We've agreed a pilot with a few city libraries. They want a small six-wheeled robot that drives along the sidewalk and brings books to people's doors, then takes returns back. We'll build about 40 a year. It carries 23 kg in at least 50 litres, loaded from above by a standing person over an edge no higher than 820 mm. The lid stays locked until the right person is there.

It has to share pavements and doorways: at most 900 mm long, 560 wide and 870 high, and under 55 kg empty so two people can lift it into a van. Top speed is 2 m/s. It must climb 10% kerb ramps fully loaded, keep its driven wheels on the ground over 20 mm slab edges, and turn round on a 1.5 m pavement. I want 5 hours per charge, out in rain (IP54). Our depot chargers are for 36 V packs (42 V, 4 A). If it dies in the street, staff with a key must be able to push it home, and anyone must be able to stop it. The vision team has fixed the depth camera: 90 x 25 x 25 mm, two M3 holes 45 mm apart, 58° vertical view. It must see the ground from 0.5 m ahead of the nose and 0.5 m behind the tail.

Aim for about $9,000 of parts per robot, and no more than $25,000 of tooling for the whole pilot. We assemble in-house and have a small machine shop. Around us are the usual job shops: casting, plastics moulding and forming, machining, sheet metal, welding, extrusion, 3D printing, coating, rubber and circuit boards.

---

**What the street asks**

1. **Loads.** I size for the limits: 55 kg plus 23 kg, so 78 kg. A 10% ramp needs 78 x 9.81 x 0.0995 = 76 N. Rolling at an assumed 3% adds 23 N. On 210 mm tyres that is 99 x 0.105 = 10.4 N·m, or 5.2 a side.

2. **Tooling.** At 40 a year, $25,000 rules out steel injection moulds for a body this size. Covers must come from forming tools, flat sheet or printing, and the structure from cut, bent, sawn and machined metal.

**Driven wheels that stay down and still turn**

3. **Steering.** Six fixed wheels would drag the front pair sideways in every turn, and steered wheels need actuators. I use two free casters in front and drive the two sides at different speeds. Turning about the rear axle, the nose corner sweeps a radius of about 666 mm, so the circle is 1.33 m.

4. **Rockers.** The two driven wheels of a side, 270 mm apart, sit on a rocker. On rigid axles a slab edge would unload one of them. The rocker lets the middle wheel rise 10° or drop 5°; the smaller angle covers 270 x sin 5° = 23.5 mm with the body level.

5. **Where the rocker pivots.** The loaded centre of mass is estimated at y 35, 362 mm high. With the pivot midway between the axles (y 119), the casters would lift at 9.81 x 84 / 362 = 2.3 m/s². The drivers' 1.5 m/s² ramp plus 1.0 for the slope already exceeds that. With the pivot 60 mm ahead of the rear axle (y 194), the limit is 9.81 x 159 / 362 = 4.3 m/s², or an estimated 3.3 with the load in the tub's rear half. The middle tyres are also lightly loaded, so they scrub less. Padded heels on the outer walls, which end 47 mm behind the tail, catch the robot at 9° if it still rears.

6. **Casters.** The swivels stand 280 mm apart and the tyre radius is 105 mm, so a trail above 35 mm would let the two wheels collide. I specify 30 mm: each sweeps 135 mm and 10 mm remains between them. A short trail shimmies sooner, so the swivels are ordered with damping grease.

**One motor a side, with no moving cable**

7. **Drive layout.** Either wheel may have to take its side's whole torque, so four hub motors would each need the full rating, plus four drivers and cables across a moving joint. One inboard gearmotor a side costs less. Its shaft passes through the rocker's hollow pivot, and two belts run from there to the axles.

8. **Torque and speed.** A 200 W, 36 V motor gives 0.64 N·m. Through a 15:1 worm at 75% that is 7.2 N·m against 5.2 needed, and 21 N·m at peak. At 200 rpm the tyres run at 2.2 m/s, governed to 2. A loaded turn from rest is estimated at 15 N·m a side.

9. **Belts.** The AT5 pulleys have 36 teeth, so a pitch radius of 28.6 mm. The peak pull is 21 / 0.02865 = 733 N; the 16 mm belt's teeth bear 840. Eccentric axle barrels set the tension to 380 N a span.

10. **Axles.** These are 17 mm C45 in two 6003 bearings. The rear belt pulls 760 N at 35.5 mm inboard of the first bearing, and the bearings are 22 mm apart. The first one carries 760 x 57.5 / 22 = 2.0 kN. At a rating of 6 kN that gives 27 million turns, about 18,000 km.

11. **Rocker bearings.** A stainless trunnion carries the inner side. A hollow pivot pin carries the outer side and holds the drive shaft's end bearing, so the belts' opposed pulls stay inside the rocker.

**A low sealed base and a light frame**

12. **Base.** It is welded from 2 mm 5052 sheet, 328 mm wide with its 3 mm 6061 outer walls. It holds battery, motors and drivers low down. Steel of the same thickness would weigh nearly three times as much.

13. **Caster support.** The casters stand ahead of the base, under two 25 x 50 x 2.5 box tubes. One caster hitting a kerb at speed is estimated to bend its tube with 750 N·m; the tube bears about 900.

14. **Upper frame.** Four posts and a ring of 20 mm slot profile carry the rim plate, lid and covers. Sawn profile needs no tooling.

**Books dry, lid locked**

15. **Tub.** It is rotomoulded HDPE with 2.5 mm walls, about 60 litres, with its trimmed edge at 741 mm. Two ledges stiffen the walls and floor ribs carry the load.

16. **Lid.** A formed ASA skin is bonded to an aluminium panel by 4 mm elastic beads, because the plastic grows more than the metal. Two gas struts hold it open at 80°. A motor latch locks it, with a keyed cable release.

17. **Water.** A bulb seal surrounds the opening. Gutters under the struts and a cup under the striker drain through the deck.

**Seeing the kerb, and stopping**

18. **Cameras.** Dipped 30°, the 58° view reaches 59° below level. From 680 mm up it meets the ground 409 mm ahead of the camera, 0.36 m ahead of the nose. A camera in the tail does the same behind, and two more cover the front corners.

19. **Power.** A 36 V, 20 Ah pack holds 720 Wh. At an average of 120 W, 90% of it lasts 5.4 hours.

20. **Stopping and pushing.** The stop button cuts the supply and, by a second channel, the torque; the brakes then close by spring. A key lifts both brakes by cable. At 75% forward efficiency the worm should still turn backwards.

**How 40 a year are made**

- Nose, tail and lid skin: vacuum-formed ASA, with draft and routed windows.
- Side panels and skirts: laser-cut ASA; the skirts are bent hot.
- Sensor housings, lugs, gutters, antenna cap: sintered PA12, which allows pockets and undercuts without tools. Red lenses: printed resin. Heel pads: printed TPU.
- Base, deck, rim plate, lid panel, tray, hatch: laser-cut 5052, bent where needed.
- Rocker cases and covers, lifting handles: milled 6061. Barrels and wheels: turned and milled 6061.
- Axles and drive shafts: turned C45 with ground bearing seats. Trunnions, pivot pins, wheel spacers: turned stainless.
- Bought: casters, tyres, gearmotors, belts, pulleys, bearings, battery, electronics, sensors, lamps, latch, struts, seals, fasteners.

**Cables**

- Motors and drivers are fixed in the base, so no cable crosses a rocker.
- Most runs to the tail lie between deck and tub; the rear camera's lead and the latch's release cable pass beside the tub. Two leads reach the lid in a loop by the hinge.

**Assembly and service**

1. Weld the base; fit stops, gearmotors and drivers.
2. Build the deck with rails, posts and power parts; screw it on.
3. With each side up, fit rocker case, axles, belts and cover. Tension the belts by turning the barrels, then fit the outer wall.
4. Fit battery, casters, lifting handles and wheels, then the electronics tray and upper frame.
5. Fit nose and tail, complete with sensors and switches.
6. Fit tub, lid, struts and gutters, then side panels and rear hatch.

Fuses and contactor are reached through the hatch. The battery lifts out only after the tub, so it is charged in place.

**Check against the brief**

- Size: met, 863 x 502 x 790 mm, with the heels' 47 mm behind the tail. Casters swung forward or outward make it at most 870 long or 550 wide.
- Mass: 42 kg estimated; to be weighed. Several kilos over would still pass. Without handles two people could drop it on their feet, so one is screwed under the deck at the nose and one at the tail, close to the floor rails' ends. Each person lifts about 42 x 9.81 / 2 = 206 N. They roll the robot forward first, so that the casters trail clear of their hands.
- Payload and volume: about 60 litres, met. The drive is sized for 23 kg; the tub floor's sag and creep under it are still to be worked out.
- Loading edge: met, 741 mm.
- Speed: met, 2.2 m/s available.
- 10% ramp: met on torque, 5.2 of 7.2 N·m a side.
- Slab edges: met. Over a slab sunk 20 mm under the middle wheels the body pitches too, and the rocker needs 4.8° of its 5°.
- Turning space: met, 1.33 m, or 1.34 m while a caster points outward. Torque and grip from rest are to be tested: about 15 N·m needed, and the tyres grip to about 16. If they slip, the turn must begin with a short roll that swings the casters.
- Run time: 5.4 hours calculated for a new pack, standing a quarter of the time; to be tested. Driving throughout, at 131 W, gives 4.9, and a pack worn below 93% misses 5 hours too. So a larger pack is needed, and the base must be changed to make room for it.
- IP54: to be tested.
- Charger: met, 36 V pack with a 42 V socket.
- Lock and stop: latch and stop button are provided. How the robot knows the right person isn't settled yet: its software must check them, for instance by a one-time code sent from their phone through the LTE router. The only stop button is on the tail, facing away from anyone ahead, so the nose needs one too. Pushing by hand: to be tested; if the worm sticks, the gearboxes need a steeper one.
- Ground view: met, about 0.36 m front and rear.
- Cost and tooling: not costed, so not shown. Before release, quotes must set the parts against $9,000, and the forming tools and the tub's mould against $25,000. Formed and printed covers, stock profile and two motors instead of four help to meet both.

**Trade-offs, and one I can't accept**

- With the lid open and the tub empty, about 45 N at the lid's edge lifts the casters. Over heels 80 mm shorter, which would end under the tail, about 79 N would tip the robot. With the lid's edge 1.49 m up, the longer heels add 42 x 9.81 x 0.08 / 1.49 = 22 N, so it takes about 101 N. This one can't stay: a child pulling on the lid could still bring the robot down, so the design must change: ballast low in the nose, for which the 55 kg limit leaves 13 kg less what the larger pack adds, or a lid that yields when pulled back. Neither is drawn yet. No robot goes to a library until pull tests, also on a ramp, show that a child can't tip it.
- The heels clear the ground by 36 mm and scrape on a higher step down. They touch the ground 206 mm behind the rear tyres' contact, so at the foot of a 10% ramp 36 - 206 x 0.1 = 15 mm are left.
- On twisted ground one caster can lift; the driven wheels stay down.
- Caster shimmy and the kerb blow need proving on the first robot.

design.py (build123d, millimetres) builds the pieces and their assembly, and ends with product, the parts list, where each made piece names the folder of its shop programs. Its other words: bodies: what moves as one, the first standing still; joins: how the copies of a body hold; joints: a tree, each at 0 in the pose drawn; stops: copies that meet at the end of a range; loops: pins that close a linkage; couples: gears, screws, belts and cables; rolls: how it runs on the floor; cables: drawn only; order: each copy with the way it comes from, and how far; show: about six seconds of the product at work; along: threaded on before the wire is fixed; carries: the load of its use; yearly: how many are made in a year; spec: the ratings, loads, sizes and flows of such a product; drives: what moves each axis; tools: tool points with their payload. Part 1 of 5:

FILE: design.py
"""Six-wheeled sidewalk delivery robot. The nose points to -y, the robot's left is +x."""
import functools
import math

from build123d import *


# Body
HALF_WIDTH, TOP_Z = 238, 733
WALL = 3                                   # formed shells, as drawn down
SIDE_DRAFT = 1.5                           # of nose and tail
NOSE_Y, NOSE_LEAN, NOSE_R, NOSE_SEAM = -393, 4, 86, -192
CHIN_Z, CHIN_TOP, CHIN_IN, CHIN_SIDE_IN = 257, 296, 20, (4, 20)
TAIL_Y, TAIL_LEAN, TAIL_R, TAIL_SEAM = 422, 4, 60, 308
KNEE_BLEND, CHAMFER_R = 3, 12              # each way from the crease; what the corners lose down the chamfer
TAIL_IN = 16                               # chamfer under the tail
SKIRT_Z, SKIRT_KNEE, SKIRT_IN, SKIRT_T = 217, 253, 11, 4
SKIRT_TOP, SKIRT_NOSE_TOP = 292, 344
SKIRT_BEVEL = 3                            # along its upper edge
PANEL_T, PANEL_SCREWS = 3, (-182, -26, 130, 286)
PANEL_GAP, PANEL_SLIP, PANEL_FLOAT = 1, 1, 2.5      # a side panel's room to grow: at each seam, each way in its slots, and up or down
SEAM = 0.4                                 # gap between neighbouring covers
GLUE, LAP, FLANGE = 0.1, 8, 2.5            # bond line, and the flange behind a window
STUD_PITCH, STUD_Z, STUD_COUNT = 61, 277, 5
LAMP_X, LAMP_Z, LAMP_D = 98, 438, 104
LAMP_RINGS = ((1, 0), (8, 10), (12, 20), (16, 31), (24, 42))      # LEDs, radius
HATCH, HATCH_Z, HATCH_SCREWS, HATCH_OPENING = (260, 250), 470, (236, 226), (206, 196)
HATCH_T, GASKET_T, GASKET_W, HATCH_GAP = 1.5, 4, 8, 3        # the rivet nuts' heads keep the gap
PANEL_HOLE = 22.3                          # 22 mm panel parts, IEC 60947-5-1
TAIL_PARTS = {"Main switch": (-105, 645), "Lid key": (-152, 645), "Stop button": (152, 645), "Brake release": (155, 420), "Charge socket": (-155, 420)}      # x and z; the stop button has its corner to itself
ISOLATOR = (54, 54, 55)                    # body of the main switch
POD, POD_Z, REAR_CAMERA_Z, REAR_CAMERA_IN, REAR_CAMERA_DIP = (132, 78), 662, 680, 15, 30      # the rear depth camera

# Windows round the corners are routed at 45 degrees; u runs across that view, outward
WINDOW_VIEW = 45
BAND_TOP, BAND_BOTTOM, BAND_LOW = 710, 620, 586
BAND_U = (-114, -53, 2)                    # start of the dip, its foot, the band's end
BAND_R, BAND_SPLIT = 32, 127
MARKER_Z, MARKER_H, MARKER_U = 340, 44, (-205, -54)
TAIL_MARKER_Z, TAIL_MARKER_H, TAIL_MARKER_U = 323, 34, (-205, -80)      # inner end
MARKER_LED, MARKER_LED_X, TAIL_LED_X = (30, 14, 6), 126, 152
BEZEL_W, BEZEL_H, BEZEL_Z, BEZEL_GAP, BEZEL_SCREWS = 212, 80, 664, 0.3, (234, 56)
BEZEL_BEVEL = 1                            # round its face
CAMERA, CAMERA_HOLES = (90, 25, 25), 45    # stereo depth camera with two M3 holes
CAMERA_V, CAMERA_DEPTH, CAMERA_DIP = 17, 18, 30      # with its 58 degrees, the front one sees from the horizon to the ground 0.36 m ahead of the nose
CAMERA_BAY = ((-63, 60), 33)               # its mouth: across, and upper edge
BEZEL_BOSS, BEZEL_EAR = 12, (16, 8)        # depth of the band's bosses; width and thickness of the ears behind them
SENSOR_FLOOR, SENSOR_RECESS, SENSOR_PLUG = 4, 2, (16, 9)      # behind each sensor: wall, recess for its seal, way for its plug
CORNER_CAMERA_AT, CORNER_CAMERA_TURN, CORNER_CAMERA_DIP = (207, -300, 681), 62, 25
BAR, BAR_V, BAR_DEPTH, BAR_HOLES = (116, 17, 14), -14, 10, 90
BAR_BAY = ((-96, -43), (88, -43), (66, -2), (-84, -2))      # its mouth, which runs out into the band
BUTTON_X, EYE_X, EYE_D, EYE_RISE = -79, 80, 18, 3
EYE_RELIEF, EYE_RELIEF_AT, EYE_RELIEF_DEPTH = ((94, 26), (122, -8), (100, -37), (90, -37), (72, 2)), (101, 2), 2.5      # the facets beside the eye: their outline and deepest place
SCOOP_AT, SCOOP_TURN, SCOOP_SLOPE = (214, -298, 655), 72, 20
SIDE_EYE_AT, SIDE_EYE_BAY = (224, -286, 618), ((-20, -26), (26, -20), (24, 16), (-14, 16))      # its faceted hollow, 8 in front of it

# Lid
LID_HALF, LID_FRONT, LID_REAR, LID_R = 248, -375, 402, (98, 72)
LID_Z, LID_RIM, LID_ROUND, LID_SLOPE, LID_DOME, LID_RUN = 735, 16, 10, 18, 30, 222
LID_WALL, LID_PANEL_Z, LID_PANEL_T = 2.6, 745, 2
LID_BEAD, LID_BEAD_PITCH = (4, 6, 130), 146      # elastic bond of skin and panel: thickness, height and length of a bead
CAP_W, CAP_Y = 200, (265, 380)
ANTENNA, ANTENNA_Y = (60, 60, 12), 325
STRIP_H, STRIP_T, LED_D, LED_COUNT = 14, 2.5, 6, 60
HINGE_X, HINGE_Y, HINGE_Z, HINGE_T, KNUCKLE_R, LID_OPEN = 150, 398, 728, 12, 6, 80      # the knuckles stand 3 clear of the formed tail
HINGE_ARM, HINGE_PLAY, FOOT_SCREWS, LEAF_SCREWS = 8, 0.5, (314, 366), (330, 378)
FOOT_RELIEF = (16, 2)                      # length and height of the foot's step over the tail's edge
HINGE_PIN = (6, 24)                        # ISO 2338
STRUT_X, STRUT_Y, STRUT_DROP, STRUT_TUBE = 197, (-122, 194), 45, 257
STRUT_PIN, STRUT_PIN_HOLE, STRUT_EYE = (8, 8), 6.1, (15, 7.6)      # shoulder of the pin, across and long; the bracket's hole for its M6; the eye, across and wide
GUTTER_X, GUTTER_Y, GUTTER_Z, GUTTER_FALL, GUTTER_WALL = (179, 209), (-151, 224), 674, 8, 2      # the room inside the trough round each strut
GUTTER_SCREWS, GUTTER_EAR, DRAIN_Y = (-110, 180), (24, 4), 80
CUP_X, CUP_Y, CUP_Z, CUP_DRAIN_X = (-80, 27), (-286, -271), 698, -72      # the room inside the cup under the striker's slot
DRAIN, DRAIN_SPIGOT = (10, 12), (7, 12)    # the tubes' bore and outside; bore and length of their spigots
STRIKER_Y, LATCH_Y, LATCH_Z, LATCH_THROW = -278, -240, 717, 10
LOOP_AT, LOOP_PITCH, LID_LOOP_AT, GROMMET_HOLE = (116, 350), 5, (-55, 350), 16      # where the lid's two leads leave the body, and the antenna's enters the lid
LID_SEAL, SEAL_REAR = (8, 15), 303         # width and free height; its rear edge

# Running gear
AXLE_Z, TANDEM_Y, HALF_TANDEM, TRACK = 105, 119, 135, 392
TYRE_D, TYRE_W, TREAD_BLOCKS, TYRE_STRETCH = 210, 50, 48, 0.975      # the tyre is moulded under its rim's size
RIM_D, RIM_SEAT, RIM_BORE, RIM_W, RIM_FLANGE = 116, 106, 100, 44, 3
SPOKES, SPOKE_W, SPOKE_BEVEL, WINDOW_R = 5, 13, 1, (7, 4.5)
CASTER_X, CASTER_Y, TRAIL = 140, -264, 30      # the swivels stand back over the wheels, so that each caster turns within its own half of the robot
CASTER_TYRE_W, CASTER_RIM_D, FORK_HALF, FORK_T, FORK_KNEE, FORK_TOP = 72, 122, 46, 4, 210, 239
SWIVEL_D, FORK_CROWN, FORK_END_R = 85, (-36, 28), 23      # the crown's front and rear edge, from the swivel; the legs' ends round the axle
CASTER_PLATE, CASTER_BOLTS = (102, 114), (67, 92)       # the 4 x 4 1/2 inch top plate
BASE_HALF, BASE_Z, BASE_LENGTH = 164, 67, 418
HEEL_Y, HEEL_Z, HEEL_H, HEEL_ROOT, HEEL_R = 464, 38, 26, 70, 10      # the outer walls end in heels behind the rear tyres
HEEL_PAD = ((436, 470), (36, 84), 8)       # along and up; thickness on each face of a heel
HANDLE, HANDLE_Y = (250, 52, 12), (-348, 390)      # lifting handles under the deck: pitch of the feet, height and thickness; at nose and tail
GUARD_HALF, GUARD_Y, GUARD_Z, GUARD_SCREWS = 195, (-152, -128), 227, (-100, 0, 100)

# Tandem drive. Along the axles, distances count from the robot's middle plane
REAR_ARM = 60
ROCK, STOP_U = (-10, 5), (-150, 82)        # middle wheel up, and down; where along the rocker each stop lies
STOP_D, STOP_CORE, STOP_SPIGOT = 22, 14, (10, 1.8)
ROCKER_R, ROCKER_WALL, ROCKER_SKIN, ROCKER_CORNER = 37, 3, 2.5, 8
CASE_X, BOSS_X, SPLIT_X, COVER_X = 101, 109, 150, 158
RIB_U, RIB, RIB_PITCH = (-159, -51), (26, 12), 14      # each rib holds a screw and a dowel
NEST = (26, 34)                            # inside and outside of the ring in which an axle's head stands until the cover is on
COVER_POCKET, COVER_SINK = ((-170, -24), (9, 34), 5), (10, 3)      # along, across and depth; the screws' counterbores
JOURNAL_D, BUSH_D, BUSH_L, BUSH_FLANGE, BUSH_RIM, BUSH_FIT = 25, 28, 6, 1.5, 35, 0.1
CIRCLIP, CLIP_LUGS, CLIP_GROOVE, CLIP_SHIM = (1.2, 3), (12, 4.4, 2), (23.9, 1.3, 1.7), 0.5      # DIN 471: thick and wide; its lugs' span, height and holes; its groove across, wide and from the trunnion's end; the DIN 988 ring under it
TRUNNION_NECK, PIVOT_ENDS, PIVOT_SEAT, PIVOT_HOLLOW = 32, (149.5, 166), 7, (19, 13.5)      # in the pivot pin: the depth of the bearing's seat; the hollow behind it, across and deep
END_BEARING, END_RING, END_WASHER = (15, 24, 5), (17, 2), (6.4, 17, 3)      # a sealed 6802 with C3 clearance on the drive shaft's end, between a distance ring and a DIN 7349 washer
PIVOT_FIT, FLOATING = 0.04, 0.05           # added on the pivot pin in its cover (s6), and on the seat in which that bearing's outer ring slides (E7, before the pin is pressed in)
BEARING, BEARING_GAP, BEARING_SHOULDER, AXLE_SEAL_W = (17, 35, 10), 12, 30, 5      # two sealed 6003 to an axle, with C3 clearance
BARREL_D, BARREL_END, BARREL_FLANGE, BARREL_PCD = 46, 188.5, (68, 3), 57
ECCENTRIC, BARREL_TURN, SPANNER_HOLE = 2, 25, 4      # turning a barrel moves its axle 0.85 each way along the belt
RUNNING, SLIDING, TIGHT = 0.04, 0.02, 0.02  # off a shaft in a bush, off a shaft in a hub, off a bearing's seat (N7)
AXLE_FIT, SEAT_FIT = 0.01, 0.01            # off an axle in its pulley and its wheel (g6); added on its ground seat for the inner rings (k6)
PULLEY_TEETH, PULLEY_D, PULLEY_W, PULLEY_X, PULLEY_FLANGE, BELT_W, BELT_T = 36, 56, 18, 110, (60, 1), 16, 1.5      # AT5
BELT_WINDOW = 16                           # in the case's wall, over the middle of each span
SPACER_D, HUB_X, HUB_END, WHEEL_WASHER_T, CAP_D = 22, 190, 209, 3, 24
CAP_RING, CAP_SQUEEZE = (21.5, 1.5), 0.2   # the O-ring that holds the hub cap
GEARBOX_X, GEARBOX_W, WORM_CENTRES, GEAR_RATIO, GEARBOX_PCD, GEARBOX_PILOT = 61, 56, 30, 15, 48, 40
SHAFT_D, SHAFT_END_D, SHAFT_BUSH = 14, 15, (18, 20, 15)
AXLE_KEYS, SHAFT_KEYS = ((128, 5, 28), (199, 5, 16)), ((68, 5, 28), (128, 5, 32))      # DIN 6885 A: middle, width, length
KEY_DEPTH = {5: (3, 2.3)}                  # in the shaft, in the hub

# Chassis and frame
SHEET, BEND = 2, 1.5                       # usual sheet; inside bend radius in thicknesses
DECK_Z, DECK_T, OUTER_T, GUARD_T, BRACKET_T = 261, 3, 3, 1, 3
CHIN_SLANT = 0.6                           # what the chin's sloping wall is thicker, measured level
DECK_GAP, DECK_SEAL_T = 2.2, 3             # between deck and covers; the sponge tape that fills it
SEAM_SEAL, SEAM_SQUEEZE, RIM_SEAL_Y = (4, 6), 1.5, 236
BASE_INNER, BASE_FLANGE, END_FLANGE, WALL_SCREW_Z = 95, 152, 27, (85, 240)
WALL_HOLE, WALL_WASHER = 9, (5.3, 15, 2)      # the outer walls' screws float by 2 each way, as the weldment needs, under DIN 7349 washers
PROFILE, SLOT_W, SLOT_LIP, SLOT_DEPTH, CORE_D = 20, 6.2, 1.8, 6.5, 4.2      # 20 x 20 slot 6
POST_X, FRAME_Y, POST_REACH, CROSS_REACH = 221, 58, 238, 256
FLOOR_RAIL, RAIL_NUT = (25, 50, 2.5, 1), (7, 12, 8)      # box tube: wide, high, wall and corner; its rivet nuts: hole, length and countersunk head
SADDLE_T, SADDLE_FOOT, SADDLE_TAP, SADDLE_PLAY = 16, (16, 26), 20, 0.5      # plate and bridge; width and height of a foot; depth of its M8; on each side of the rail
FLOOR_RAIL_Y, BASE_SCREWS, RAIL_SCREWS, TUB_SCREWS = (-324, 380), (-60, 60, 180, 300), (-192, 370), (-110, 226)
RIM_SCREWS = (-70, 58, 186)
LUG_Z, LUG_L, LUG_H = (362, 563), 36, 28
PANEL_LUG_X, PANEL_LUG_Y = 205, (-152, TANDEM_Y)
POST_PIN, POST_PIN_IN = (6, 10), 9         # it stands in a post's inner slot, so that the post can't turn
BASE_DRAINS, BASE_DRAIN_D = (70, (-70, 308)), 8
TUB, TUB_R, TUB_TOP, TUB_WALL, TUB_DRAFT, TUB_SPARE = (352, 460), 42, 739, 2.5, 1.5, 20
TUB_GAP, TUB_FOOT_R, TUB_RIBS, TUB_RIB = 2.5, 12, (4, 84), (280, 28, 10, 35)      # floor ribs: count and pitch; length, width, height and flank
TUB_LEDGE, TUB_LEDGES = (3, 12), (595, 445)      # width and height of a ledge; where they lie

# Electrics
BATTERY, BATTERY_Y, STRAP_W, STRAP_Y, BRIDGE_Y = (160, 80, 180), -36, 100, (-100, 35), (20, 50)      # the pack lifts straight out, ahead of the deck's bridge
PAD_T, PAD_SQUEEZE, CRADLE_T, CRADLE_Z = 10, 2.5, 10, (90, 200)
DRIVER, DRIVER_Y, DRIVER_Z, DRIVER_HOLES = (118, 56, 26), 240, 226, 104
CHOPPER, CHOPPER_Y = (100, 50, 30), 270
TRAY, TRAY_Z, TRAY_MOUNT_V, MOUNT_L = (460, 188), 462, 66, 15
COMPUTER, COMPUTER_AT, COMPUTER_HOLES = (110, 110, 58), (-142, -10), (86, 86)
ROUTER, ROUTER_AT, ROUTER_HOLES = (83, 60, 25), (150, 42), 60
CONVERTER, CONVERTER_AT, CONVERTER_HOLES = (74, 74, 32), (150, -42), 56
BOARD, BOARD_HOLES, BOARD_LIFT, PLUG_PITCH, PLUG_V = (140, 96, 1.6), (130, 86), 8, 16, 39
PLUGS = (("computer", "link", "button", "latch", "right lamp", "left lamp", "router"), ("right marker", "tail markers", "fan", "stop", "strip", "left marker", "supply"))
FUSES, FUSES_AT, CONTACTOR, CONTACTOR_AT, POWER_HOLES = (90, 50, 35), (-60, 368), (56, 44, 50), (60, 365), 36
FAN, FAN_H, FAN_HOLES, FILTER_T, FAN_GUARD_T, FAN_Y, OUTLET_AT = 60, 15, 50, 5, 1.5, -300, (-58, -185)
SPEAKER, SPEAKER_T, SPEAKER_HOLES, SPEAKER_Y = 50, 6, 42, -212
TRUNKING, TRUNKING_AT = (38, 16, 250), (107, 5)
BOWDEN_BEND = 50                           # least radius of a release cable's 5 mm sheath

CLEAR = {3: 3.4, 4: 4.5, 5: 5.5, 6: 6.6, 8: 9}
CLINCH_HOLE, INSERT_HOLE, INSERT_L, SEAL_WASHER = 6.4, 6, 8, (5.2, 10, 2)
LEAD = 0.5                                 # lead-in chamfer of bores and shaft ends

# Sizes that follow from those above
BOTH = (1, -1)
DECK_TOP, RIM_Z = DECK_Z + DECK_T, TOP_Z - SHEET
RAIL_Z, FLOOR_Z = RIM_Z - PROFILE / 2, DECK_TOP + FLOOR_RAIL[1]
PANEL_X = POST_X + PROFILE / 2
POST_Y, CROSS_Y = (FRAME_Y - POST_REACH, FRAME_Y + POST_REACH), (FRAME_Y - CROSS_REACH, FRAME_Y + CROSS_REACH)
POST_L = RIM_Z - PROFILE - DECK_TOP
WALL_X, BASE_FRONT = BASE_HALF - OUTER_T, TANDEM_Y - BASE_LENGTH / 2
AXLES_Y = (TANDEM_Y - HALF_TANDEM, TANDEM_Y + HALF_TANDEM)
PIVOT_Y = AXLES_Y[1] - REAR_ARM
AXLES_U = tuple(y - PIVOT_Y for y in AXLES_Y)
GEARBOX_FACE, RIM_OUT = GEARBOX_X + GEARBOX_W / 2, (TRACK + RIM_W) / 2
STOPS = [(u, (ROCKER_R + STOP_D / 2) / math.cos(math.radians(a)) + u * math.tan(math.radians(a))) for u, a in zip(STOP_U, ROCK)]
BELTS = [(u / 2, PULLEY_X + (k + 0.5) * PULLEY_W + PULLEY_FLANGE[1] / 2) for u, k in zip(AXLES_U, (1, 0))]      # their middles: along the rocker, and along the axles
BASE_FLOOR = BASE_Z + SHEET
TRAY_Y = POST_Y[0] - PROFILE / 2 - MOUNT_L - SHEET
CHIN_ANGLE = math.degrees(math.atan2(CHIN_IN, CHIN_TOP - CHIN_Z))
STUDS_X = [(k - (STUD_COUNT - 1) / 2) * STUD_PITCH for k in range(STUD_COUNT)]


def tan(angle):
    return math.tan(math.radians(angle))


def sin(angle):
    return math.sin(math.radians(angle))


def cos(angle):
    return math.cos(math.radians(angle))


def outline(*corners):
    """A face through corners (u, v) or (u, v, radius)."""
    area = sum(a[0] * b[1] - b[0] * a[1] for a, b in zip(corners, corners[1:] + corners[:1]))
    with BuildSketch() as face:
        Polygon(*[c[:2] for c in (corners if area > 0 else corners[::-1])], align=None)
        for u, v, radius in [c for c in corners if len(c) == 3 and c[2]]:
            fillet(face.vertices().sort_by_distance((u, v, 0))[0], radius)
    return face.sketch


def prism(face, plane, start, end):
    """The face drawn on a plane and extruded from start to end along its normal."""
    with BuildPart() as body:
        with BuildSketch(plane.offset(start)):
            add(face)
        extrude(amount=end - start, dir=plane.z_dir)
    return body.part


def block(x, y, z):
    """A box between the pairs x, y and z."""
    with BuildPart() as body:
        with Locations((sum(x) / 2, sum(y) / 2, sum(z) / 2)):
            Box(*(abs(b - a) for a, b in (x, y, z)))
    return body.part


def turned(*corners):
    """A solid of revolution about Z through corners (r, z) or (r, z, radius)."""
    with BuildPart() as body:
        with BuildSketch(Plane.XZ):
            add(outline(*corners))
        revolve(axis=Axis.Z)
    return body.part


def rods(d, plane, start, end, points):
    """A pattern of cylinders along the plane's normal: pins and bosses, or holes where they are taken away."""
    with BuildPart() as pattern:
        with BuildSketch(plane.offset(start)):
            with Locations(*points):
                Circle(d / 2)
        extrude(amount=end - start, dir=plane.z_dir)
    return list(pattern.solids())


def rod(d, plane, start, end, u=0, v=0):
    return rods(d, plane, start, end, [(u, v)])[0]


def slot(u0, u1, v, height):
    with BuildSketch() as face:
        with Locations(((u0 + u1) / 2, v)):
            SlotOverall(u1 - u0, height)
    return face.sketch


def rounded(u, v, radius):
    """A rectangle between the pairs u and v, with round corners."""
    return outline((u[0], v[0], radius), (u[1], v[0], radius), (u[1], v[1], radius), (u[0], v[1], radius))


def mirrored(piece):
    with BuildPart() as other:
        add(piece.mirror(Plane.YZ))
    return other.part


def disc(d, u=0, v=0):
    with BuildSketch() as face:
        with Locations((u, v)):
            Circle(d / 2)
    return face.sketch


def span(size, middle=0):
    return middle - size / 2, middle + size / 2


def pair(pitch):
    return [(s * pitch / 2, 0) for s in BOTH]


def corners_of(size, middle=(0, 0)):
    return [(u, v) for u in span(size[0], middle[0]) for v in span(size[1], middle[1])]


def seats(d, mouth, floor, points=((0, 0),)):
    """Bores along Z, with a lead-in at the mouth."""
    lead = math.copysign(LEAD, floor - mouth)
    seat = turned((0, mouth), (d / 2 + LEAD, mouth), (d / 2, mouth + lead), (d / 2, floor), (0, floor))
    return [seat.moved(Pos(u, v)) for u, v in points]


def folded(path, t):
    """The section of a bent sheet: one face runs along the path, the other lies t to its left."""
    points = [Vector(*p) for p in path]
    lefts = [Vector(a.Y - b.Y, b.X - a.X).normalized() for a, b in zip(points, points[1:])]
    near, far = [], []
    for p, a, b in zip(points, lefts[:1] + lefts, lefts + lefts[-1:]):
        q, turn = p + (a + b) * (t / (1 + a.dot(b))), a.cross(b).Z
        radii = (0, 0) if abs(turn) < 1e-9 else (t * BEND + t, t * BEND)[::1 if turn > 0 else -1]
        near.append((p.X, p.Y, radii[0]))
        far.append((q.X, q.Y, radii[1]))
    return outline(*near, *far[::-1])


def at(x, y, z, up=(0, 0, 1), across=None):
    """A place whose Z points along up."""
    return Location(Plane((x, y, z), across or ((0, 1, 0) if abs(up[0]) > 0.9 else (1, 0, 0)), up))


def on(plane, u=0, v=0, w=0):
    return Plane(plane.from_local_coords((u, v, w)), plane.x_dir, plane.z_dir)


def looking(point, turn, dip=0):
    """A plane that looks outward: turned from straight ahead toward the left, and dipped."""
    return Plane(point, (cos(turn), sin(turn), 0), (sin(turn) * cos(dip), -cos(turn) * cos(dip), -sin(dip)))


# ---- Skin ----

def nose_y(z):
    return NOSE_Y + (z - CHIN_TOP) * tan(NOSE_LEAN)


def tail_y(z):
    return TAIL_Y - (z - SKIRT_KNEE) * tan(TAIL_LEAN)


def face_at(x, z):
    return looking((x, nose_y(z), z), 0, -NOSE_LEAN)


def back_at(x, z):
    return looking((x, tail_y(z), z), 180, -TAIL_LEAN)


def half_at(end, seam):
    return HALF_WIDTH - abs(end - seam) * tan(SIDE_DRAFT)


CHIN = looking((0, NOSE_Y + (CHIN_TOP - STUD_Z) * tan(CHIN_ANGLE), STUD_Z), 0, CHIN_ANGLE)
NOSE_VIEW = looking((0, 0, 0), WINDOW_VIEW)
TAIL_VIEW = looking((0, 0, 0), -WINDOW_VIEW)
BEZEL, HATCH_FACE = face_at(0, BEZEL_Z), back_at(0, HATCH_Z)
CORNER_CAMERA = looking(CORNER_CAMERA_AT, CORNER_CAMERA_TURN, CORNER_CAMERA_DIP)
SIDE_EYE = looking(SIDE_EYE_AT, SCOOP_TURN)
POD_FACE, REAR_CAMERA = back_at(0, POD_Z), looking((0, tail_y(REAR_CAMERA_Z) - REAR_CAMERA_IN, REAR_CAMERA_Z), 180, REAR_CAMERA_DIP)
BEHIND = WALL + GLUE                       # where a flange lies under a shell's outer face


def plan(end, seam, half_at_seam, half_at_end, radius, inset, past):
    """One end of the body seen from above: square at the seam, with two round corners."""
    way = math.copysign(1, end - seam)
    taper = (half_at_seam - half_at_end) / abs(end - seam)
    wide, narrow = half_at_seam + past * taper - inset, half_at_end + inset * taper - inset
    y0, y1 = seam - way * past, end - way * inset
    return outline((wide, y0), (narrow, y1, radius - inset), (-narrow, y1, radius - inset), (-wide, y0))


def end_parts(end_y, seam, radius, foot, knee, foot_in, side_in, inset, past):
    """Nose or tail as three solids: chamfered foot, crease and leaning walls. With inset: the room inside, which runs past the open edges."""
    end, top = end_y(knee), TOP_Z + past
    way, low, slope = math.copysign(1, end - seam), 1 + past / (knee - foot), foot_in / (knee - foot)
    lift = inset * (math.hypot(1, slope) - 1) / slope
    bottom = foot - past + lift, end - way * foot_in * low, HALF_WIDTH - side_in[0] * low, half_at(end, seam) - side_in[1] * low, radius - CHAMFER_R * low
    corner, upper = ((z, end_y(z), HALF_WIDTH, half_at(end_y(z), seam), radius) for z in (knee + lift, top))
    under, over = ([a + (b - a) * KNEE_BLEND / abs(other[0] - corner[0]) for a, b in zip(corner, other)] for other in (bottom, upper))
    parts = []
    for rows in ([bottom, under], [under, [(a + 2 * b + c) / 4 for a, b, c in zip(under, corner, over)], over], [over, upper]):
        with BuildPart() as body:
            for z, y, wide, narrow, r in rows:
                with BuildSketch(Plane.XY.offset(z)):
                    add(plan(y, seam, wide, narrow, r, inset, past))
            loft(ruled=len(rows) == 2)
        parts.append(body.part)
    return parts


@functools.cache
def nose_parts(inset, past):
    return end_parts(nose_y, NOSE_SEAM, NOSE_R, CHIN_Z, CHIN_TOP, CHIN_IN, CHIN_SIDE_IN, inset, past)


@functools.cache
def tail_parts(inset, past):
    return end_parts(tail_y, TAIL_SEAM, TAIL_R, SKIRT_Z, SKIRT_KNEE, TAIL_IN, (SKIRT_IN, TAIL_IN - 2), inset, past)


def nose_body(inset=0, past=0):
    return Part() + nose_parts(inset, past)


def tail_body(inset=0, past=0):
    return Part() + tail_parts(inset, past)


def nose_walls(inset=0, past=0):
    return nose_parts(inset, past)[-1]


def tail_walls(inset=0, past=0):
    return tail_parts(inset, past)[-1]


def band_outline(grow=0):
    dip, foot, end = BAND_U
    start = nose_y(BAND_BOTTOM) * sin(WINDOW_VIEW) - 15
    return outline((start, BAND_TOP + grow), (end + grow, BAND_TOP + grow, BAND_R + grow), (end + grow, BAND_LOW - grow, BAND_R + grow),
                   (foot - grow / 4, BAND_LOW - grow, 40 + grow), (dip - grow / 4, BAND_BOTTOM - grow, 70 - grow), (start, BAND_BOTTOM - grow))


def marker_outline(grow=0):
    return slot(MARKER_U[0] - grow, MARKER_U[1] + grow, MARKER_Z, MARKER_H + 2 * grow)


def tail_marker_outline(grow=0):
    return slot(TAIL_MARKER_U[0] - grow, TAIL_MARKER_U[1] + grow, TAIL_MARKER_Z, TAIL_MARKER_H + 2 * grow)


def band_window(grow=0):
    return prism(band_outline(grow), NOSE_VIEW, 220, 430)


def marker_window(grow=0):
    return prism(marker_outline(grow), NOSE_VIEW, 300, 450)


def tail_marker_window(grow=0):
    return prism(tail_marker_outline(grow), TAIL_VIEW, -480, -350)


def make_nose_shell():
    with BuildPart() as shell:
        add(nose_body())
        add(nose_body(WALL, 2), mode=Mode.SUBTRACT)
        for window in (band_window(), marker_window()):
            add(window, mode=Mode.SUBTRACT)
            add(mirrored(window), mode=Mode.SUBTRACT)
        add(rods(LAMP_D, face_at(0, LAMP_Z), -10, 5, [(s * LAMP_X, 0) for s in BOTH]), mode=Mode.SUBTRACT)
        add(rods(CLEAR[5], CHIN, -10, 5, [(x, 0) for x in STUDS_X]), mode=Mode.SUBTRACT)
    return shell.part


def hatch_opening(grow=0):
    return rounded(span(HATCH_OPENING[0] + 2 * grow), span(HATCH_OPENING[1] + 2 * grow), 15 + grow)


def pod_outline(grow=0):
    return rounded(span(POD[0] + 2 * grow), span(POD[1] + 2 * grow), 10 + grow)


HATCH_HOLES = [(i * HATCH_SCREWS[0] / 2, j * HATCH_SCREWS[1] / 2) for i in (-1, 0, 1) for j in (-1, 0, 1) if i or j]


def make_tail_shell():
    with BuildPart() as shell:
        add(tail_body())
        add(tail_body(WALL, 2), mode=Mode.SUBTRACT)
        add([tail_marker_window(), mirrored(tail_marker_window())], mode=Mode.SUBTRACT)
        add([prism(hatch_opening(), HATCH_FACE, -10, 5), prism(pod_outline(), POD_FACE, -10, 5)], mode=Mode.SUBTRACT)
        add(rods(7, HATCH_FACE, -10, 5, HATCH_HOLES), mode=Mode.SUBTRACT)
        add([rod(PANEL_HOLE, back_at(x, z), -10, 5) for x, z in TAIL_PARTS.values()], mode=Mode.SUBTRACT)
    return shell.part


def make_hatch():
    with BuildPart() as hatch:
        with BuildSketch():
            RectangleRounded(*HATCH, 12)
            with Locations(*HATCH_HOLES):
                Circle(CLEAR[5] / 2, mode=Mode.SUBTRACT)
        extrude(amount=HATCH_T)
    return hatch.part


def make_hatch_gasket():
    """A narrow ring of sponge inside the screws, which squeeze it by a quarter."""
    with BuildPart() as gasket:
        with BuildSketch():
            add(hatch_opening(1 + GASKET_W))
            add(hatch_opening(1), mode=Mode.SUBTRACT)
        extrude(amount=GASKET_T)
    return gasket.part


PANEL_Y = (NOSE_SEAM + PANEL_GAP, TAIL_SEAM - PANEL_GAP)


def make_side_panel():
    """It hangs from its screws, and grows along their slots and downward past the deck's seal."""
    with BuildPart() as panel:
        with BuildSketch(Plane.YZ):
            add(rounded(PANEL_Y, (DECK_Z - PANEL_FLOAT, TOP_Z), 1))
            with Locations(*[(y, RAIL_Z) for y in PANEL_SCREWS]):
                SlotCenterToCenter(2 * PANEL_SLIP, CLEAR[3], mode=Mode.SUBTRACT)
        extrude(amount=PANEL_T / 2, both=True)
    return panel.part


def skirt_blank():
    """The left skirt, cut and bent."""
    front, rear = PANEL_Y
    lean = math.degrees(math.atan2(SKIRT_IN, SKIRT_KNEE - SKIRT_Z))
    side = outline((front, CHIN_Z), (-158, CHIN_Z, 10), (-78, SKIRT_Z, 90), (rear, SKIRT_Z), (rear, SKIRT_TOP), (-58, SKIRT_TOP, 60), (-163, SKIRT_NOSE_TOP, 60), (front, SKIRT_NOSE_TOP))
    section = folded([(HALF_WIDTH - SKIRT_IN - 10 * tan(lean), SKIRT_Z - 10), (HALF_WIDTH, SKIRT_KNEE), (HALF_WIDTH, SKIRT_NOSE_TOP + 5)], SKIRT_T)
    foot = Plane((HALF_WIDTH, 0, SKIRT_KNEE), (0, 1, 0), (cos(lean), 0, -sin(lean)))
    with BuildPart() as skirt:
        add(prism(section, Plane.XZ, -rear, -front))
        upper = prism(side, Plane.YZ, 0, HALF_WIDTH + 5) & block((0, 300), (front, rear), (SKIRT_KNEE, 400))
        lower = prism(side.moved(Pos(0, -SKIRT_KNEE - 0.6)), foot, -10, 5) & block((0, 300), (front, rear), (0, SKIRT_KNEE))
        add(upper + lower, mode=Mode.INTERSECT)
    return skirt.part


def skirt_top(skirt):
    """The upper edges of its outer face."""
    face = skirt.faces().filter_by(Plane.YZ).sort_by(Axis.X)[-1]
    return [edge for edge in face.edges() if edge.bounding_box().min.Z > SKIRT_TOP - 1]


def make_left_skirt():
    with BuildPart() as skirt:
        add(skirt_blank())
        chamfer(skirt_top(skirt.part), SKIRT_BEVEL)
    return skirt.part


def make_right_skirt():
    return mirrored(make_left_skirt())


def insert_hole(plane):
    """Seat of an M5 heat-set insert, with room under it for the screw's tip."""
    return [rod(INSERT_HOLE, plane, -INSERT_L, 0), rod(CLEAR[5], plane, -INSERT_L - 5, -INSERT_L)]


def make_shell_lug():
    """Bonded inside nose or tail; it bears on a post at z = 0."""
    reach = HALF_WIDTH - BEHIND - POST_X + 2 * tan(SIDE_DRAFT)
    with BuildPart() as lug:
        add(prism(outline((-8, 0), (reach, 0), (reach - LUG_L * tan(SIDE_DRAFT), -LUG_L), (reach - 5, -LUG_L), (-8, -15)), Plane.XZ, *span(LUG_H)))
        add(block((PROFILE / 2 - SEAM, reach + 1), span(LUG_H), (-SEAM_SEAL[1], 0)), mode=Mode.SUBTRACT)      # clears the side panel's edge and its seal
        add(insert_hole(Plane.XY), mode=Mode.SUBTRACT)
    return lug.part


def make_panel_lug():
    """Bonded inside a side panel. Its foot, at z = 0, floats over the deck on a shoulder screw, which slides in a slot."""
    reach = PANEL_X - PANEL_LUG_X
    with BuildPart() as lug:
        add(prism(outline((-8, 0), (reach, 0), (reach, -LUG_L), (reach - 4, -LUG_L), (reach - 14, -15), (-8, -15)), Plane.XZ, *span(28)))
        add(insert_hole(Plane.XY), mode=Mode.SUBTRACT)
    return lug.part


def lens(body, window, pad):
    """A red lens, flush in its window, with a flange behind the shell and a seat for its LED module."""
    with BuildPart() as part:
        add(body() & window(-SEAM))
        add(body(BEHIND, 2) & window(LAP - 2))
        add(body(BEHIND + FLANGE, 4), mode=Mode.SUBTRACT)
        add(prism(rounded(span(MARKER_LED[0] + 0.6), span(MARKER_LED[1] + 0.6), 1), pad, -10, -WALL - 1), mode=Mode.SUBTRACT)
    return part.part


@functools.cache
def make_left_lens():
    return lens(nose_walls, marker_window, face_at(MARKER_LED_X, MARKER_Z))


def make_right_lens():
    return mirrored(make_left_lens())


@functools.cache
def make_left_tail_lens():
    return lens(tail_walls, tail_marker_window, back_at(TAIL_LED_X, TAIL_MARKER_Z))


def make_right_tail_lens():
    return mirrored(make_left_tail_lens())


def flare(plane, *rows):
    """A pocket through rows (w, corners)."""
    with BuildPart() as pocket:
        for w, corners in rows:
            with BuildSketch(plane.offset(w)):
                add(outline(*corners))
        loft(ruled=True)
    return pocket.part


def box_corners(u, v):
    return (u[0], v[0]), (u[1], v[0]), (u[1], v[1]), (u[0], v[1])


def sensor_box(plane, size, grow):
    return prism(rounded(span(size[0] + 2 * grow), span(size[1] + 2 * grow), 2), plane, -size[2] - SENSOR_FLOOR, 0)


def sensor_recess(size, inset=0):
    return slot(*span(size[0] - 8 - 2 * inset), 0, size[1] - 1 - 2 * inset)


def sensor_seat(plane, size, holes):
    """The room of a sensor whose face lies in the plane, the recess for its seal with two bosses left standing, its screw holes and the way for its plug."""
    back = -size[2]
    recess = prism(sensor_recess(size), plane, back - SENSOR_RECESS, back) - rods(8, plane, back - SENSOR_RECESS, back, pair(holes))
    return [prism(rounded(span(size[0] + 1), span(size[1] + 1), 1), plane, back, 0.5), recess, *rods(CLEAR[3], plane, back - 12, back, pair(holes)),
            prism(slot(*span(SENSOR_PLUG[0]), 0, SENSOR_PLUG[1]), plane, back - 12, back)]


def make_sensor_seal(size):
    """A ring of sponge tape round plug and screws, drawn at its free height: the sensor's back squeezes it by a third."""
    floor = -size[2] - SENSOR_RECESS
    return prism(sensor_recess(size, GLUE) - sensor_recess(size, GLUE + DECK_SEAL_T), Plane.XY, floor, floor + DECK_SEAL_T)


def bar_bay(plane, g=0):
    mouth = [(u + math.copysign(g, u), v + math.copysign(g, v - BAR_V)) for u, v in BAR_BAY]
    return flare(plane, (0, mouth), (-BAR_DEPTH - g, box_corners(span(BAR[0] + 3 + 2 * g), span(BAR[1] + 2 + 2 * g, BAR_V))))


def eye_relief(plane):
    (u0, v0), floor = EYE_RELIEF_AT, 0.3
    return flare(plane, (0, EYE_RELIEF), (-EYE_RELIEF_DEPTH, [(u0 + floor * (u - u0), v0 + floor * (v - v0)) for u, v in EYE_RELIEF]))


def make_band_centre():
    across, slant = span(2 * (BAND_SPLIT - GLUE)), 1 / cos(NOSE_LEAN)
    low, high = (BAND_BOTTOM - BEZEL_Z) * slant, (BAND_TOP - BEZEL_Z) * slant
    with BuildPart() as band:
        add(prism(rounded(across, (low + SEAM, high - SEAM), 0), BEZEL, -BEHIND, 0))
        add(prism(rounded(across, (low - LAP, high + LAP), 0), BEZEL, -BEHIND - FLANGE, -BEHIND))
        add(prism(rounded(span(BEZEL_W), (high + 2, high + 30), 0), BEZEL, -BEHIND - LAP, -BEHIND) & block(across, (NOSE_Y, 0), (BAND_TOP, RIM_Z - BEZEL_GAP)))      # props the rim plate
        add(rods(8, BEZEL, -BEZEL_BOSS, -WALL, corners_of(BEZEL_SCREWS)))      # bosses for the bezel
        add(rods(2.3, BEZEL, -BEZEL_BOSS, -2, corners_of(BEZEL_SCREWS)), mode=Mode.SUBTRACT)
        add(prism(rounded(span(BEZEL_W + 2 * BEZEL_GAP), span(BEZEL_H + 2 * BEZEL_GAP), 1.5 + BEZEL_GAP), BEZEL, -15, 5), mode=Mode.SUBTRACT)
        add([bar_bay(BEZEL), eye_relief(BEZEL)], mode=Mode.SUBTRACT)
    return band.part


BEZEL_CAMERA = Plane((0, CAMERA_V, -CAMERA_DEPTH), (1, 0, 0), (0, -sin(CAMERA_DIP + NOSE_LEAN), cos(CAMERA_DIP + NOSE_LEAN)))
BEZEL_BAR = on(Plane.XY, 0, BAR_V, -BAR_DEPTH)


def camera_bay(g=0):
    """It widens from the dipped camera to its mouth; its floor is the top of the bar."""
    (left, right), brow = CAMERA_BAY
    top, foot = (BEZEL_CAMERA.from_local_coords((0, s * (CAMERA[1] / 2 + 1.5 + g), -g)) for s in BOTH)
    floor, half = BAR_V + BAR[1] / 2 - g, CAMERA[0] / 2 + 2 + g
    side = outline((brow + g, 0), (top.Y, top.Z), (foot.Y, foot.Z), (floor, -BAR_DEPTH - BAR[2] - g), (floor, 0))
    return prism(side, Plane.YZ, *span(BEZEL_W)) & prism(outline((left - g, 0), (right + g, 0), (half, foot.Z - 1), (-half, foot.Z - 1)), Plane.XZ, *span(BEZEL_H))


def make_bezel():
    face = rounded(span(BEZEL_W), span(BEZEL_H), 1.5)
    with BuildPart() as bezel:
        add(prism(face, Plane.XY, -WALL, 0))
        add([bar_bay(Plane.XY, WALL), prism(outline(*EYE_RELIEF), Plane.XY, -EYE_RELIEF_DEPTH - FLANGE, 0)])
        add(prism(face, Plane.XY, -BAR_DEPTH - WALL, 0), mode=Mode.INTERSECT)
        chamfer(bezel.faces().sort_by(Axis.Z)[-1].outer_wire().edges(), BEZEL_BEVEL)
        add([camera_bay(FLANGE), sensor_box(BEZEL_CAMERA, CAMERA, WALL), sensor_box(BEZEL_BAR, BAR, WALL)])
        for u, v in corners_of(BEZEL_SCREWS):      # ears behind the band's bosses
            s, edge, foot = math.copysign(1, u), BEZEL_W / 2 - 1, -BEZEL_BOSS - BEZEL_EAR[1]
            add(block((s * (edge - BEZEL_EAR[1]), s * edge), span(BEZEL_EAR[0], v), (foot, -1)))
            add(block((s * (edge - BEZEL_EAR[1]), u + s * 5), span(BEZEL_EAR[0], v), (foot, -BEZEL_BOSS)))
        add(eye_relief(Plane.XY), mode=Mode.SUBTRACT)
        add(turned((0, -12), (13, -12), (13, -WALL), (20, -WALL), (20, 0), (15, EYE_RISE), (0, EYE_RISE)).moved(Pos(EYE_X, CAMERA_V)))
        add(rod(31, Plane.XY, -6, -1, BUTTON_X, CAMERA_V))
        for cut in (camera_bay(), bar_bay(Plane.XY), *sensor_seat(BEZEL_CAMERA, CAMERA, CAMERA_HOLES), *sensor_seat(BEZEL_BAR, BAR, BAR_HOLES)):
            add(cut, mode=Mode.SUBTRACT)
        add(rods(CLEAR[3], Plane.XY, -BEZEL_BOSS - BEZEL_EAR[1], -BEZEL_BOSS, corners_of(BEZEL_SCREWS)), mode=Mode.SUBTRACT)
        for d, x, start, end in ((EYE_D + 0.2, EYE_X, -13, 5), (23, EYE_X, 1, 5), (19.3, BUTTON_X, -7, 0), (24, BUTTON_X, -3, 1), (27, BUTTON_X, -20, -6)):
            add(rod(d, Plane.XY, start, end, x, CAMERA_V), mode=Mode.SUBTRACT)
    return bezel.part


@functools.cache
def make_left_band_corner():
    def scoop(g):
        across = looking(SCOOP_AT, SCOOP_TURN + 90)
        return prism(outline((g, 0), (4 + g, 16 + g), (-60, 16 + g), (-60, -90), (g - 90 * tan(SCOOP_SLOPE), -90)), across, -80, 80)

    def bay(g):
        return flare(CORNER_CAMERA, (-g, box_corners(span(94 + 2 * g), span(28 + 2 * g))), (40, box_corners(span(98 + 2 * g), (-24 - g, 32 + g))))

    def hollow(g):
        return flare(SIDE_EYE, (-g, box_corners(span(24 + 2 * g), span(24 + 2 * g))), *[(w, [(u + math.copysign(g, u), v + math.copysign(g, v)) for u, v in SIDE_EYE_BAY]) for w in (8 - g, 20)])
    with BuildPart() as room:
        add(nose_walls(BEHIND + FLANGE, 4))
        for housing in (scoop(WALL), bay(WALL), hollow(WALL), sensor_box(CORNER_CAMERA, CAMERA, WALL), rod(28, SIDE_EYE, -12, 16)):
            add(housing, mode=Mode.SUBTRACT)
    with BuildPart() as corner:
        add(nose_walls() & band_window(-SEAM))
        add(nose_walls(BEHIND, 2) & band_window(LAP))
        add(room.part, mode=Mode.SUBTRACT)
        add(block((-100, BAND_SPLIT + GLUE), (-450, -200), (500, 800)), mode=Mode.SUBTRACT)
        for cut in (scoop(0) & band_window(-4), bay(0), *sensor_seat(CORNER_CAMERA, CAMERA, CAMERA_HOLES), rod(EYE_D + 0.2, SIDE_EYE, -13, 0), hollow(0) & band_window(-2)):
            add(cut, mode=Mode.SUBTRACT)
    return corner.part


def make_right_band_corner():
    return mirrored(make_left_band_corner())


def make_rear_pod():
    """Flush in the tail's window, it holds a depth camera that sees the ground from 0.4 m behind"""
    def bay(g):
        return flare(REAR_CAMERA, (-g, box_corners(span(94 + 2 * g), span(28 + 2 * g))), (50, box_corners(span(116 + 2 * g), (-36 - g, 42 + g))))
    with BuildPart() as pod:
        add([bay(FLANGE), sensor_box(REAR_CAMERA, CAMERA, WALL)])
        split(bisect_by=POD_FACE.offset(-BEHIND), keep=Keep.BOTTOM)
        add([prism(pod_outline(-SEAM), POD_FACE, -BEHIND, 0), prism(pod_outline(LAP), POD_FACE, -BEHIND - FLANGE, -BEHIND)])
        for cut in (bay(0), *sensor_seat(REAR_CAMERA, CAMERA, CAMERA_HOLES)):
            add(cut, mode=Mode.SUBTRACT)
    return pod.part


# ---- Lid ----

def lid_plan(more=0, inset=0):
    """The lid's outline, more inside its rim, and a wall of inset further in."""
    along = more + 0.35 * more ** 2 / LID_RUN + inset
    x = LID_HALF - more - inset
    r0, r1 = (16 + (r - 16) * math.exp(-more / (r - 16)) - inset for r in LID_R)
    return outline((x, LID_FRONT + along, r0), (x, LID_REAR - along, r1), (-x, LID_REAR - along, r1), (-x, LID_FRONT + along, r0))


@functools.cache
def lid_body(inset=0, below=0):
    """The lid as a solid: a rim, a round edge and a hipped dome. Rows are height, distance inside the rim, slope."""
    steep, edge_z, edge_in = 90 - SIDE_DRAFT, LID_Z + LID_RIM, LID_RIM * tan(SIDE_DRAFT)
    slopes = [steep + (LID_SLOPE - steep) * k / 4 for k in range(5)]
    edge = [(edge_z + LID_ROUND * (cos(a) - cos(steep)), edge_in + LID_ROUND * (sin(steep) - sin(a)), a) for a in slopes]
    rim = [(LID_Z - below, -below * tan(SIDE_DRAFT), steep), edge[0]]
    power = LID_RUN * tan(LID_SLOPE) / LID_DOME
    dome = [(edge[-1][0] + LID_DOME * (1 - s ** power), edge[-1][1] + LID_RUN * (1 - s), math.degrees(math.atan(tan(LID_SLOPE) * s ** (power - 1)))) for s in (1 - k / 7.5 for k in range(8))]
    with BuildPart() as body:
        for rows in (rim, edge, dome):
            for z, more, slope in rows:
                with BuildSketch(Plane.XY.offset(z - inset * cos(slope))):
                    add(lid_plan(more, inset * sin(slope)))
            loft()
    return body.part


def cap_outline(grow=0):
    return rounded(span(CAP_W + 2 * grow), (CAP_Y[0] - grow, CAP_Y[1] + grow), 12 + grow)


def cap_window(grow=0):
    return prism(cap_outline(grow), Plane.XY, LID_PANEL_Z + 4, 800)


def make_lid_skin():
    with BuildPart() as skin:
        add(lid_body())
        add(lid_body(LID_WALL, 1), mode=Mode.SUBTRACT)
        add(cap_window(), mode=Mode.SUBTRACT)
        add(rod(LED_FEED_D, Plane.XZ, -LID_REAR - 2, -LID_REAR + 6, LED_FEED_X, LED_FEED_Z), mode=Mode.SUBTRACT)      # a notch, open below, for the strip's lead
    return skin.part

def make_antenna_cap():
    with BuildPart() as cap:
        add(lid_body() & cap_window(-SEAM))
        add(lid_body(LID_WALL + GLUE, 1) & cap_window(LAP - 2))
        add(lid_body(LID_WALL + GLUE + 2, 2), mode=Mode.SUBTRACT)
    return cap.part


STRIP_Z = LID_Z + 1.5 + STRIP_H / 2
LED_FEED_X, LED_FEED_Z, LED_FEED_D = -97, LID_Z + 3, 8
STRUT_LEG = span(BRACKET_T, STRUT_X - (STRUT_PIN[1] + BRACKET_T) / 2)
STRUT_SCREWS = [(STRUT_LEG[1] + 10, s * 18) for s in BOTH]
RIM_NUTS, LID_STRUT_NUTS = ([(s * x, middle + y) for s in BOTH for x, y in STRUT_SCREWS] for middle in STRUT_Y)
STRIKER_SCREWS = [(s * 14, STRIKER_Y + 20) for s in BOTH]
LEAF_X = HINGE_X + HINGE_T + HINGE_PLAY
LID_NUTS = [*[(s * LEAF_X, y) for s in BOTH for y in LEAF_SCREWS], *LID_STRUT_NUTS, *STRIKER_SCREWS]


def make_lid_panel():
    """Closes the lid from below; its four flanges are bonded into the skin's rim by thick beads, which let the skin grow in the sun."""
    t, inside = LID_PANEL_T, LID_WALL + LID_BEAD[0]
    top, flat = LID_PANEL_Z + t, inside + t * (BEND + 1) + 1
    flange = lambda edge: folded([(edge, LID_Z + 0.5), (edge, top), (edge - 12, top)], t)
    with BuildPart() as panel:
        add(prism(lid_plan(0, flat), Plane.XY, LID_PANEL_Z, top))
        side = prism(flange(LID_HALF - inside), Plane.XZ, -LID_REAR + LID_R[1] + 5, -LID_FRONT - LID_R[0] - 5)
        add([side, mirrored(side)])
        add(prism(flange(LID_REAR - inside), Plane.YZ, *span(160)))
        add(prism(flange(-LID_FRONT - inside), Plane((0, 0, 0), (0, -1, 0), (-1, 0, 0)), *span(280)))
        add(rods(CLINCH_HOLE, Plane.XY, LID_PANEL_Z, top, LID_NUTS) + [rod(GROMMET_HOLE, Plane.XY, LID_PANEL_Z, top, *LID_LOOP_AT)], mode=Mode.SUBTRACT)
    return panel.part


def make_lid_bead():
    """It lies along Y, with the lid's outline at x = 0."""
    t, height, length = LID_BEAD
    low, high = LID_Z + 0.5, LID_Z + 0.5 + height
    skin = [(-LID_WALL - (z - LID_Z) * tan(SIDE_DRAFT), z) for z in (low, high)]
    return prism(outline((-LID_WALL - t, low), *skin, (-LID_WALL - t, high)), Plane.XZ, *span(length))


def strip_leds(d, start, end):
    edge = lid_plan().wire()
    first = edge.param_at_point((0, LID_FRONT, 0))
    points = [(edge.position_at((first + k / LED_COUNT) % 1), edge.tangent_at((first + k / LED_COUNT) % 1)) for k in range(LED_COUNT)]
    outward = lambda p, t: Vector(t.Y, -t.X) * math.copysign(1, Vector(t.Y, -t.X).dot(p))
    return [rod(d, Plane(p + Vector(0, 0, STRIP_Z), z_dir=outward(p, t)), start, end) for p, t in points]


def strip_band(inner, outer, height):
    with BuildPart() as band:
        add(prism(lid_plan(0, -outer), Plane.XY, *span(height, STRIP_Z)))
        add(prism(lid_plan(0, -inner), Plane.XY, *span(height, STRIP_Z)), mode=Mode.SUBTRACT)
    return band.part


def make_strip_sleeve():
    with BuildPart() as sleeve:
        add(strip_band(0, STRIP_T, STRIP_H))
        add(strip_band(-1, 0.8, 10), mode=Mode.SUBTRACT)
        add(strip_leds(LED_D, 0, STRIP_T + 1), mode=Mode.SUBTRACT)
    return sleeve.part


def make_strip_tape():
    with BuildPart() as tape:
        add(strip_band(0.1, 0.8, 10))
        add(strip_leds(LED_D - 0.1, 0.4, STRIP_T + 0.3))
    return tape.part


def make_hinge_foot():
    """The fixed half; its origin lies on the hinge's axis. Its pin is pressed in and sunk at both ends, so there is nothing to undo from the street."""
    low, start, (step, lift) = TOP_Z - HINGE_Z, FOOT_SCREWS[0] - 9 - HINGE_Y, FOOT_RELIEF
    with BuildPart() as foot:
        add(prism(outline((start, low), (-step - lift, low), (-step, low + lift), (-KNUCKLE_R, low + lift, 1), (-KNUCKLE_R, 0), (0, 0), (0, low + HINGE_ARM, 3), (start, low + HINGE_ARM, 2)), Plane.YZ, *span(HINGE_T)))
        add(rod(2 * KNUCKLE_R, Plane.YZ, *span(HINGE_T)))
        add(rod(HINGE_PIN[0] - TIGHT, Plane.YZ, *span(HINGE_T)), mode=Mode.SUBTRACT)
        add(rods(CLEAR[5], Plane.XY, low, low + HINGE_ARM, [(0, y - HINGE_Y) for y in FOOT_SCREWS]), mode=Mode.SUBTRACT)
    return foot.part


def make_hinge_leaf():
    high, start = LID_PANEL_Z - HINGE_Z, LEAF_SCREWS[0] - 9 - HINGE_Y
    with BuildPart() as leaf:
        add(prism(outline((start, high - HINGE_ARM, 2), (-KNUCKLE_R, high - HINGE_ARM, 2), (-KNUCKLE_R, 0), (0, 0), (0, high, 2), (start, high)), Plane.YZ, *span(HINGE_T)))
        add(rod(2 * KNUCKLE_R, Plane.YZ, *span(HINGE_T)))
        add(rod(HINGE_PIN[0] + 0.1, Plane.YZ, *span(HINGE_T)), mode=Mode.SUBTRACT)
        add(rods(CLEAR[5], Plane.XY, high - HINGE_ARM, high, [(0, y - HINGE_Y) for y in LEAF_SCREWS]), mode=Mode.SUBTRACT)
    return leaf.part


def make_strut_bracket():
    """It hangs from its foot at z = 0. A lock nut clamps the pin's shoulder against its leg."""
    leg = STRUT_LEG[0]
    with BuildPart() as bracket:
        add(prism(folded([(GUTTER_X[1] - 0.5, 0), (leg, 0), (leg, -STRUT_DROP - 12)], BRACKET_T), Plane.XZ, *span(56)))
        add(prism(outline((-28, 1), (-28, -20, 5), (-6, -STRUT_DROP - 9, 7), (6, -STRUT_DROP - 9, 7), (28, -20, 5), (28, 1)), Plane.YZ, leg - 1, leg + 30), mode=Mode.INTERSECT)
        add(rods(CLEAR[5], Plane.XY, -BRACKET_T, 0, STRUT_SCREWS) + [rod(STRUT_PIN_HOLE, Plane.YZ, *STRUT_LEG, 0, -STRUT_DROP)], mode=Mode.SUBTRACT)
    return bracket.part


def make_striker():
    with BuildPart() as striker:
        add(prism(folded([(STRIKER_Y + 30, LID_PANEL_Z), (STRIKER_Y, LID_PANEL_Z), (STRIKER_Y, LATCH_Z - 12)], BRACKET_T), Plane.YZ, *span(44)))
        add(prism(rounded(span(14), (LATCH_Z - 5.3, LATCH_Z + 7), 1.5), Plane.XZ, -STRIKER_Y - BRACKET_T, -STRIKER_Y), mode=Mode.SUBTRACT)
        add(rods(CLEAR[5], Plane.XY, LID_PANEL_Z - BRACKET_T, LID_PANEL_Z, STRIKER_SCREWS), mode=Mode.SUBTRACT)
    return striker.part


# ---- Drains: what falls into the rim's openings is led out under the deck ----

GUTTER_DRAIN, CUP_DRAIN = (sum(GUTTER_X) / 2, DRAIN_Y), (CUP_DRAIN_X, sum(CUP_Y) / 2)
GUTTER_FOOT, CUP_FOOT = GUTTER_Z - GUTTER_FALL - GUTTER_WALL, CUP_Z - GUTTER_FALL - GUTTER_WALL


def trough(along, across, plane, drain, z, grow):
    """The room of a trough under the rim plate, or with grow its outside. The floor falls from z to a flat round the drain."""
    (start, end), flat = (along[0] - grow, along[1] + grow), span(DRAIN[1], drain)
    floor = [(start, z - grow), (flat[0], z - GUTTER_FALL - grow), (flat[1], z - GUTTER_FALL - grow), (end, z - grow)]
    return prism(outline((start, RIM_Z), *floor, (end, RIM_Z)), plane, across[0] - grow, across[1] + grow)


def make_left_gutter():
    """It lies under the lip of the tub's trim, and hangs from the side rail by two ears."""
    room = lambda grow: trough(GUTTER_Y, GUTTER_X, Plane.YZ, DRAIN_Y, GUTTER_Z, grow)
    under, (ear_w, ear_t) = RIM_Z - PROFILE, GUTTER_EAR
    with BuildPart() as gutter:
        add([room(GUTTER_WALL), rod(DRAIN[0], Plane.XY, GUTTER_FOOT - DRAIN_SPIGOT[1], GUTTER_FOOT, *GUTTER_DRAIN)])
        add([block((GUTTER_X[1], POST_X + 8), span(ear_w, y), (under - ear_t, under)) for y in GUTTER_SCREWS])
        add([room(0), rod(DRAIN_SPIGOT[0], Plane.XY, GUTTER_FOOT - DRAIN_SPIGOT[1], GUTTER_Z, *GUTTER_DRAIN)], mode=Mode.SUBTRACT)
        add(rods(CLEAR[5], Plane.XY, under - ear_t, under, [(POST_X, y) for y in GUTTER_SCREWS]), mode=Mode.SUBTRACT)
    return gutter.part


def make_right_gutter():
    return mirrored(make_left_gutter())


def make_striker_cup():
    """Its flange is bonded under the rim plate; the bolt enters through its rear wall."""
    room = lambda grow: trough(CUP_X, (-CUP_Y[1], -CUP_Y[0]), Plane.XZ, CUP_DRAIN_X, CUP_Z, grow)
    with BuildPart() as cup:
        add([room(GUTTER_WALL), rod(DRAIN[0], Plane.XY, CUP_FOOT - DRAIN_SPIGOT[1], CUP_FOOT, *CUP_DRAIN)])
        add(block((CUP_X[0] - LAP, CUP_X[1] + LAP), (CUP_Y[0] - LAP, CUP_Y[1] + GUTTER_WALL), (RIM_Z - GUTTER_WALL, RIM_Z)))
        add([room(0), rod(DRAIN_SPIGOT[0], Plane.XY, CUP_FOOT - DRAIN_SPIGOT[1], CUP_Z, *CUP_DRAIN)], mode=Mode.SUBTRACT)
        add(block(span(12), (CUP_Y[1], CUP_Y[1] + GUTTER_WALL), span(12, LATCH_Z)), mode=Mode.SUBTRACT)
    return cup.part


# ---- Cargo tub ----

def tub_plan(inset=0):
    return rounded(span(TUB[0] - 2 * inset), span(TUB[1] - 2 * inset, FRAME_Y), TUB_R - inset)


def tub_body(inset=0, top=TUB_TOP):
    """It narrows downward, by its draft and by two ledges that stiffen the walls. Ribs carry the floor from rail to rail."""
    lift = inset * TUB_LEDGE[0] / TUB_LEDGE[1] / 2
    rows = [(top, 0), *[(z + lift - k * TUB_LEDGE[1], (n + k) * TUB_LEDGE[0]) for n, z in enumerate(TUB_LEDGES) for k in (0, 1)], (FLOOR_Z + inset, 2 * TUB_LEDGE[0])]
    (count, pitch), (length, foot, height, flank) = TUB_RIBS, TUB_RIB
    wider = 2 * inset * tan(45 - flank / 2)
    with BuildPart() as body:
        for z, more in rows:
            with BuildSketch(Plane.XY.offset(z)):
                add(tub_plan(inset + more + (TUB_TOP - z) * tan(TUB_DRAFT)))
        loft(ruled=True)
        fillet(body.edges().group_by(Axis.Z)[0], TUB_FOOT_R - inset)
        with BuildSketch(Plane.XY.offset(FLOOR_Z + inset)):
            with Locations((0, FRAME_Y)), GridLocations(0, pitch, 1, count):
                SlotOverall(length + wider, foot + wider)
        extrude(amount=height, taper=flank, mode=Mode.SUBTRACT)
        fillet(body.edges().filter_by_position(Axis.Z, *span(0.1, FLOOR_Z + inset + height)).filter_by(lambda edge: edge.bounding_box().size.Z < 0.1), 3 + inset)
        fillet([edge for wire in body.faces().sort_by(Axis.Z)[0].inner_wires() for edge in wire.edges()], 6 - inset)
    return body.part


TUB_HOLES = [(s * CASTER_X, y) for s in BOTH for y in TUB_SCREWS]


def make_cargo_tub():
    with BuildPart() as tub:
        add(tub_body())
        add(tub_body(TUB_WALL, TUB_TOP + 1), mode=Mode.SUBTRACT)
        add(rods(CLEAR[5], Plane.XY, FLOOR_Z, FLOOR_Z + 5, TUB_HOLES), mode=Mode.SUBTRACT)
    return tub.part
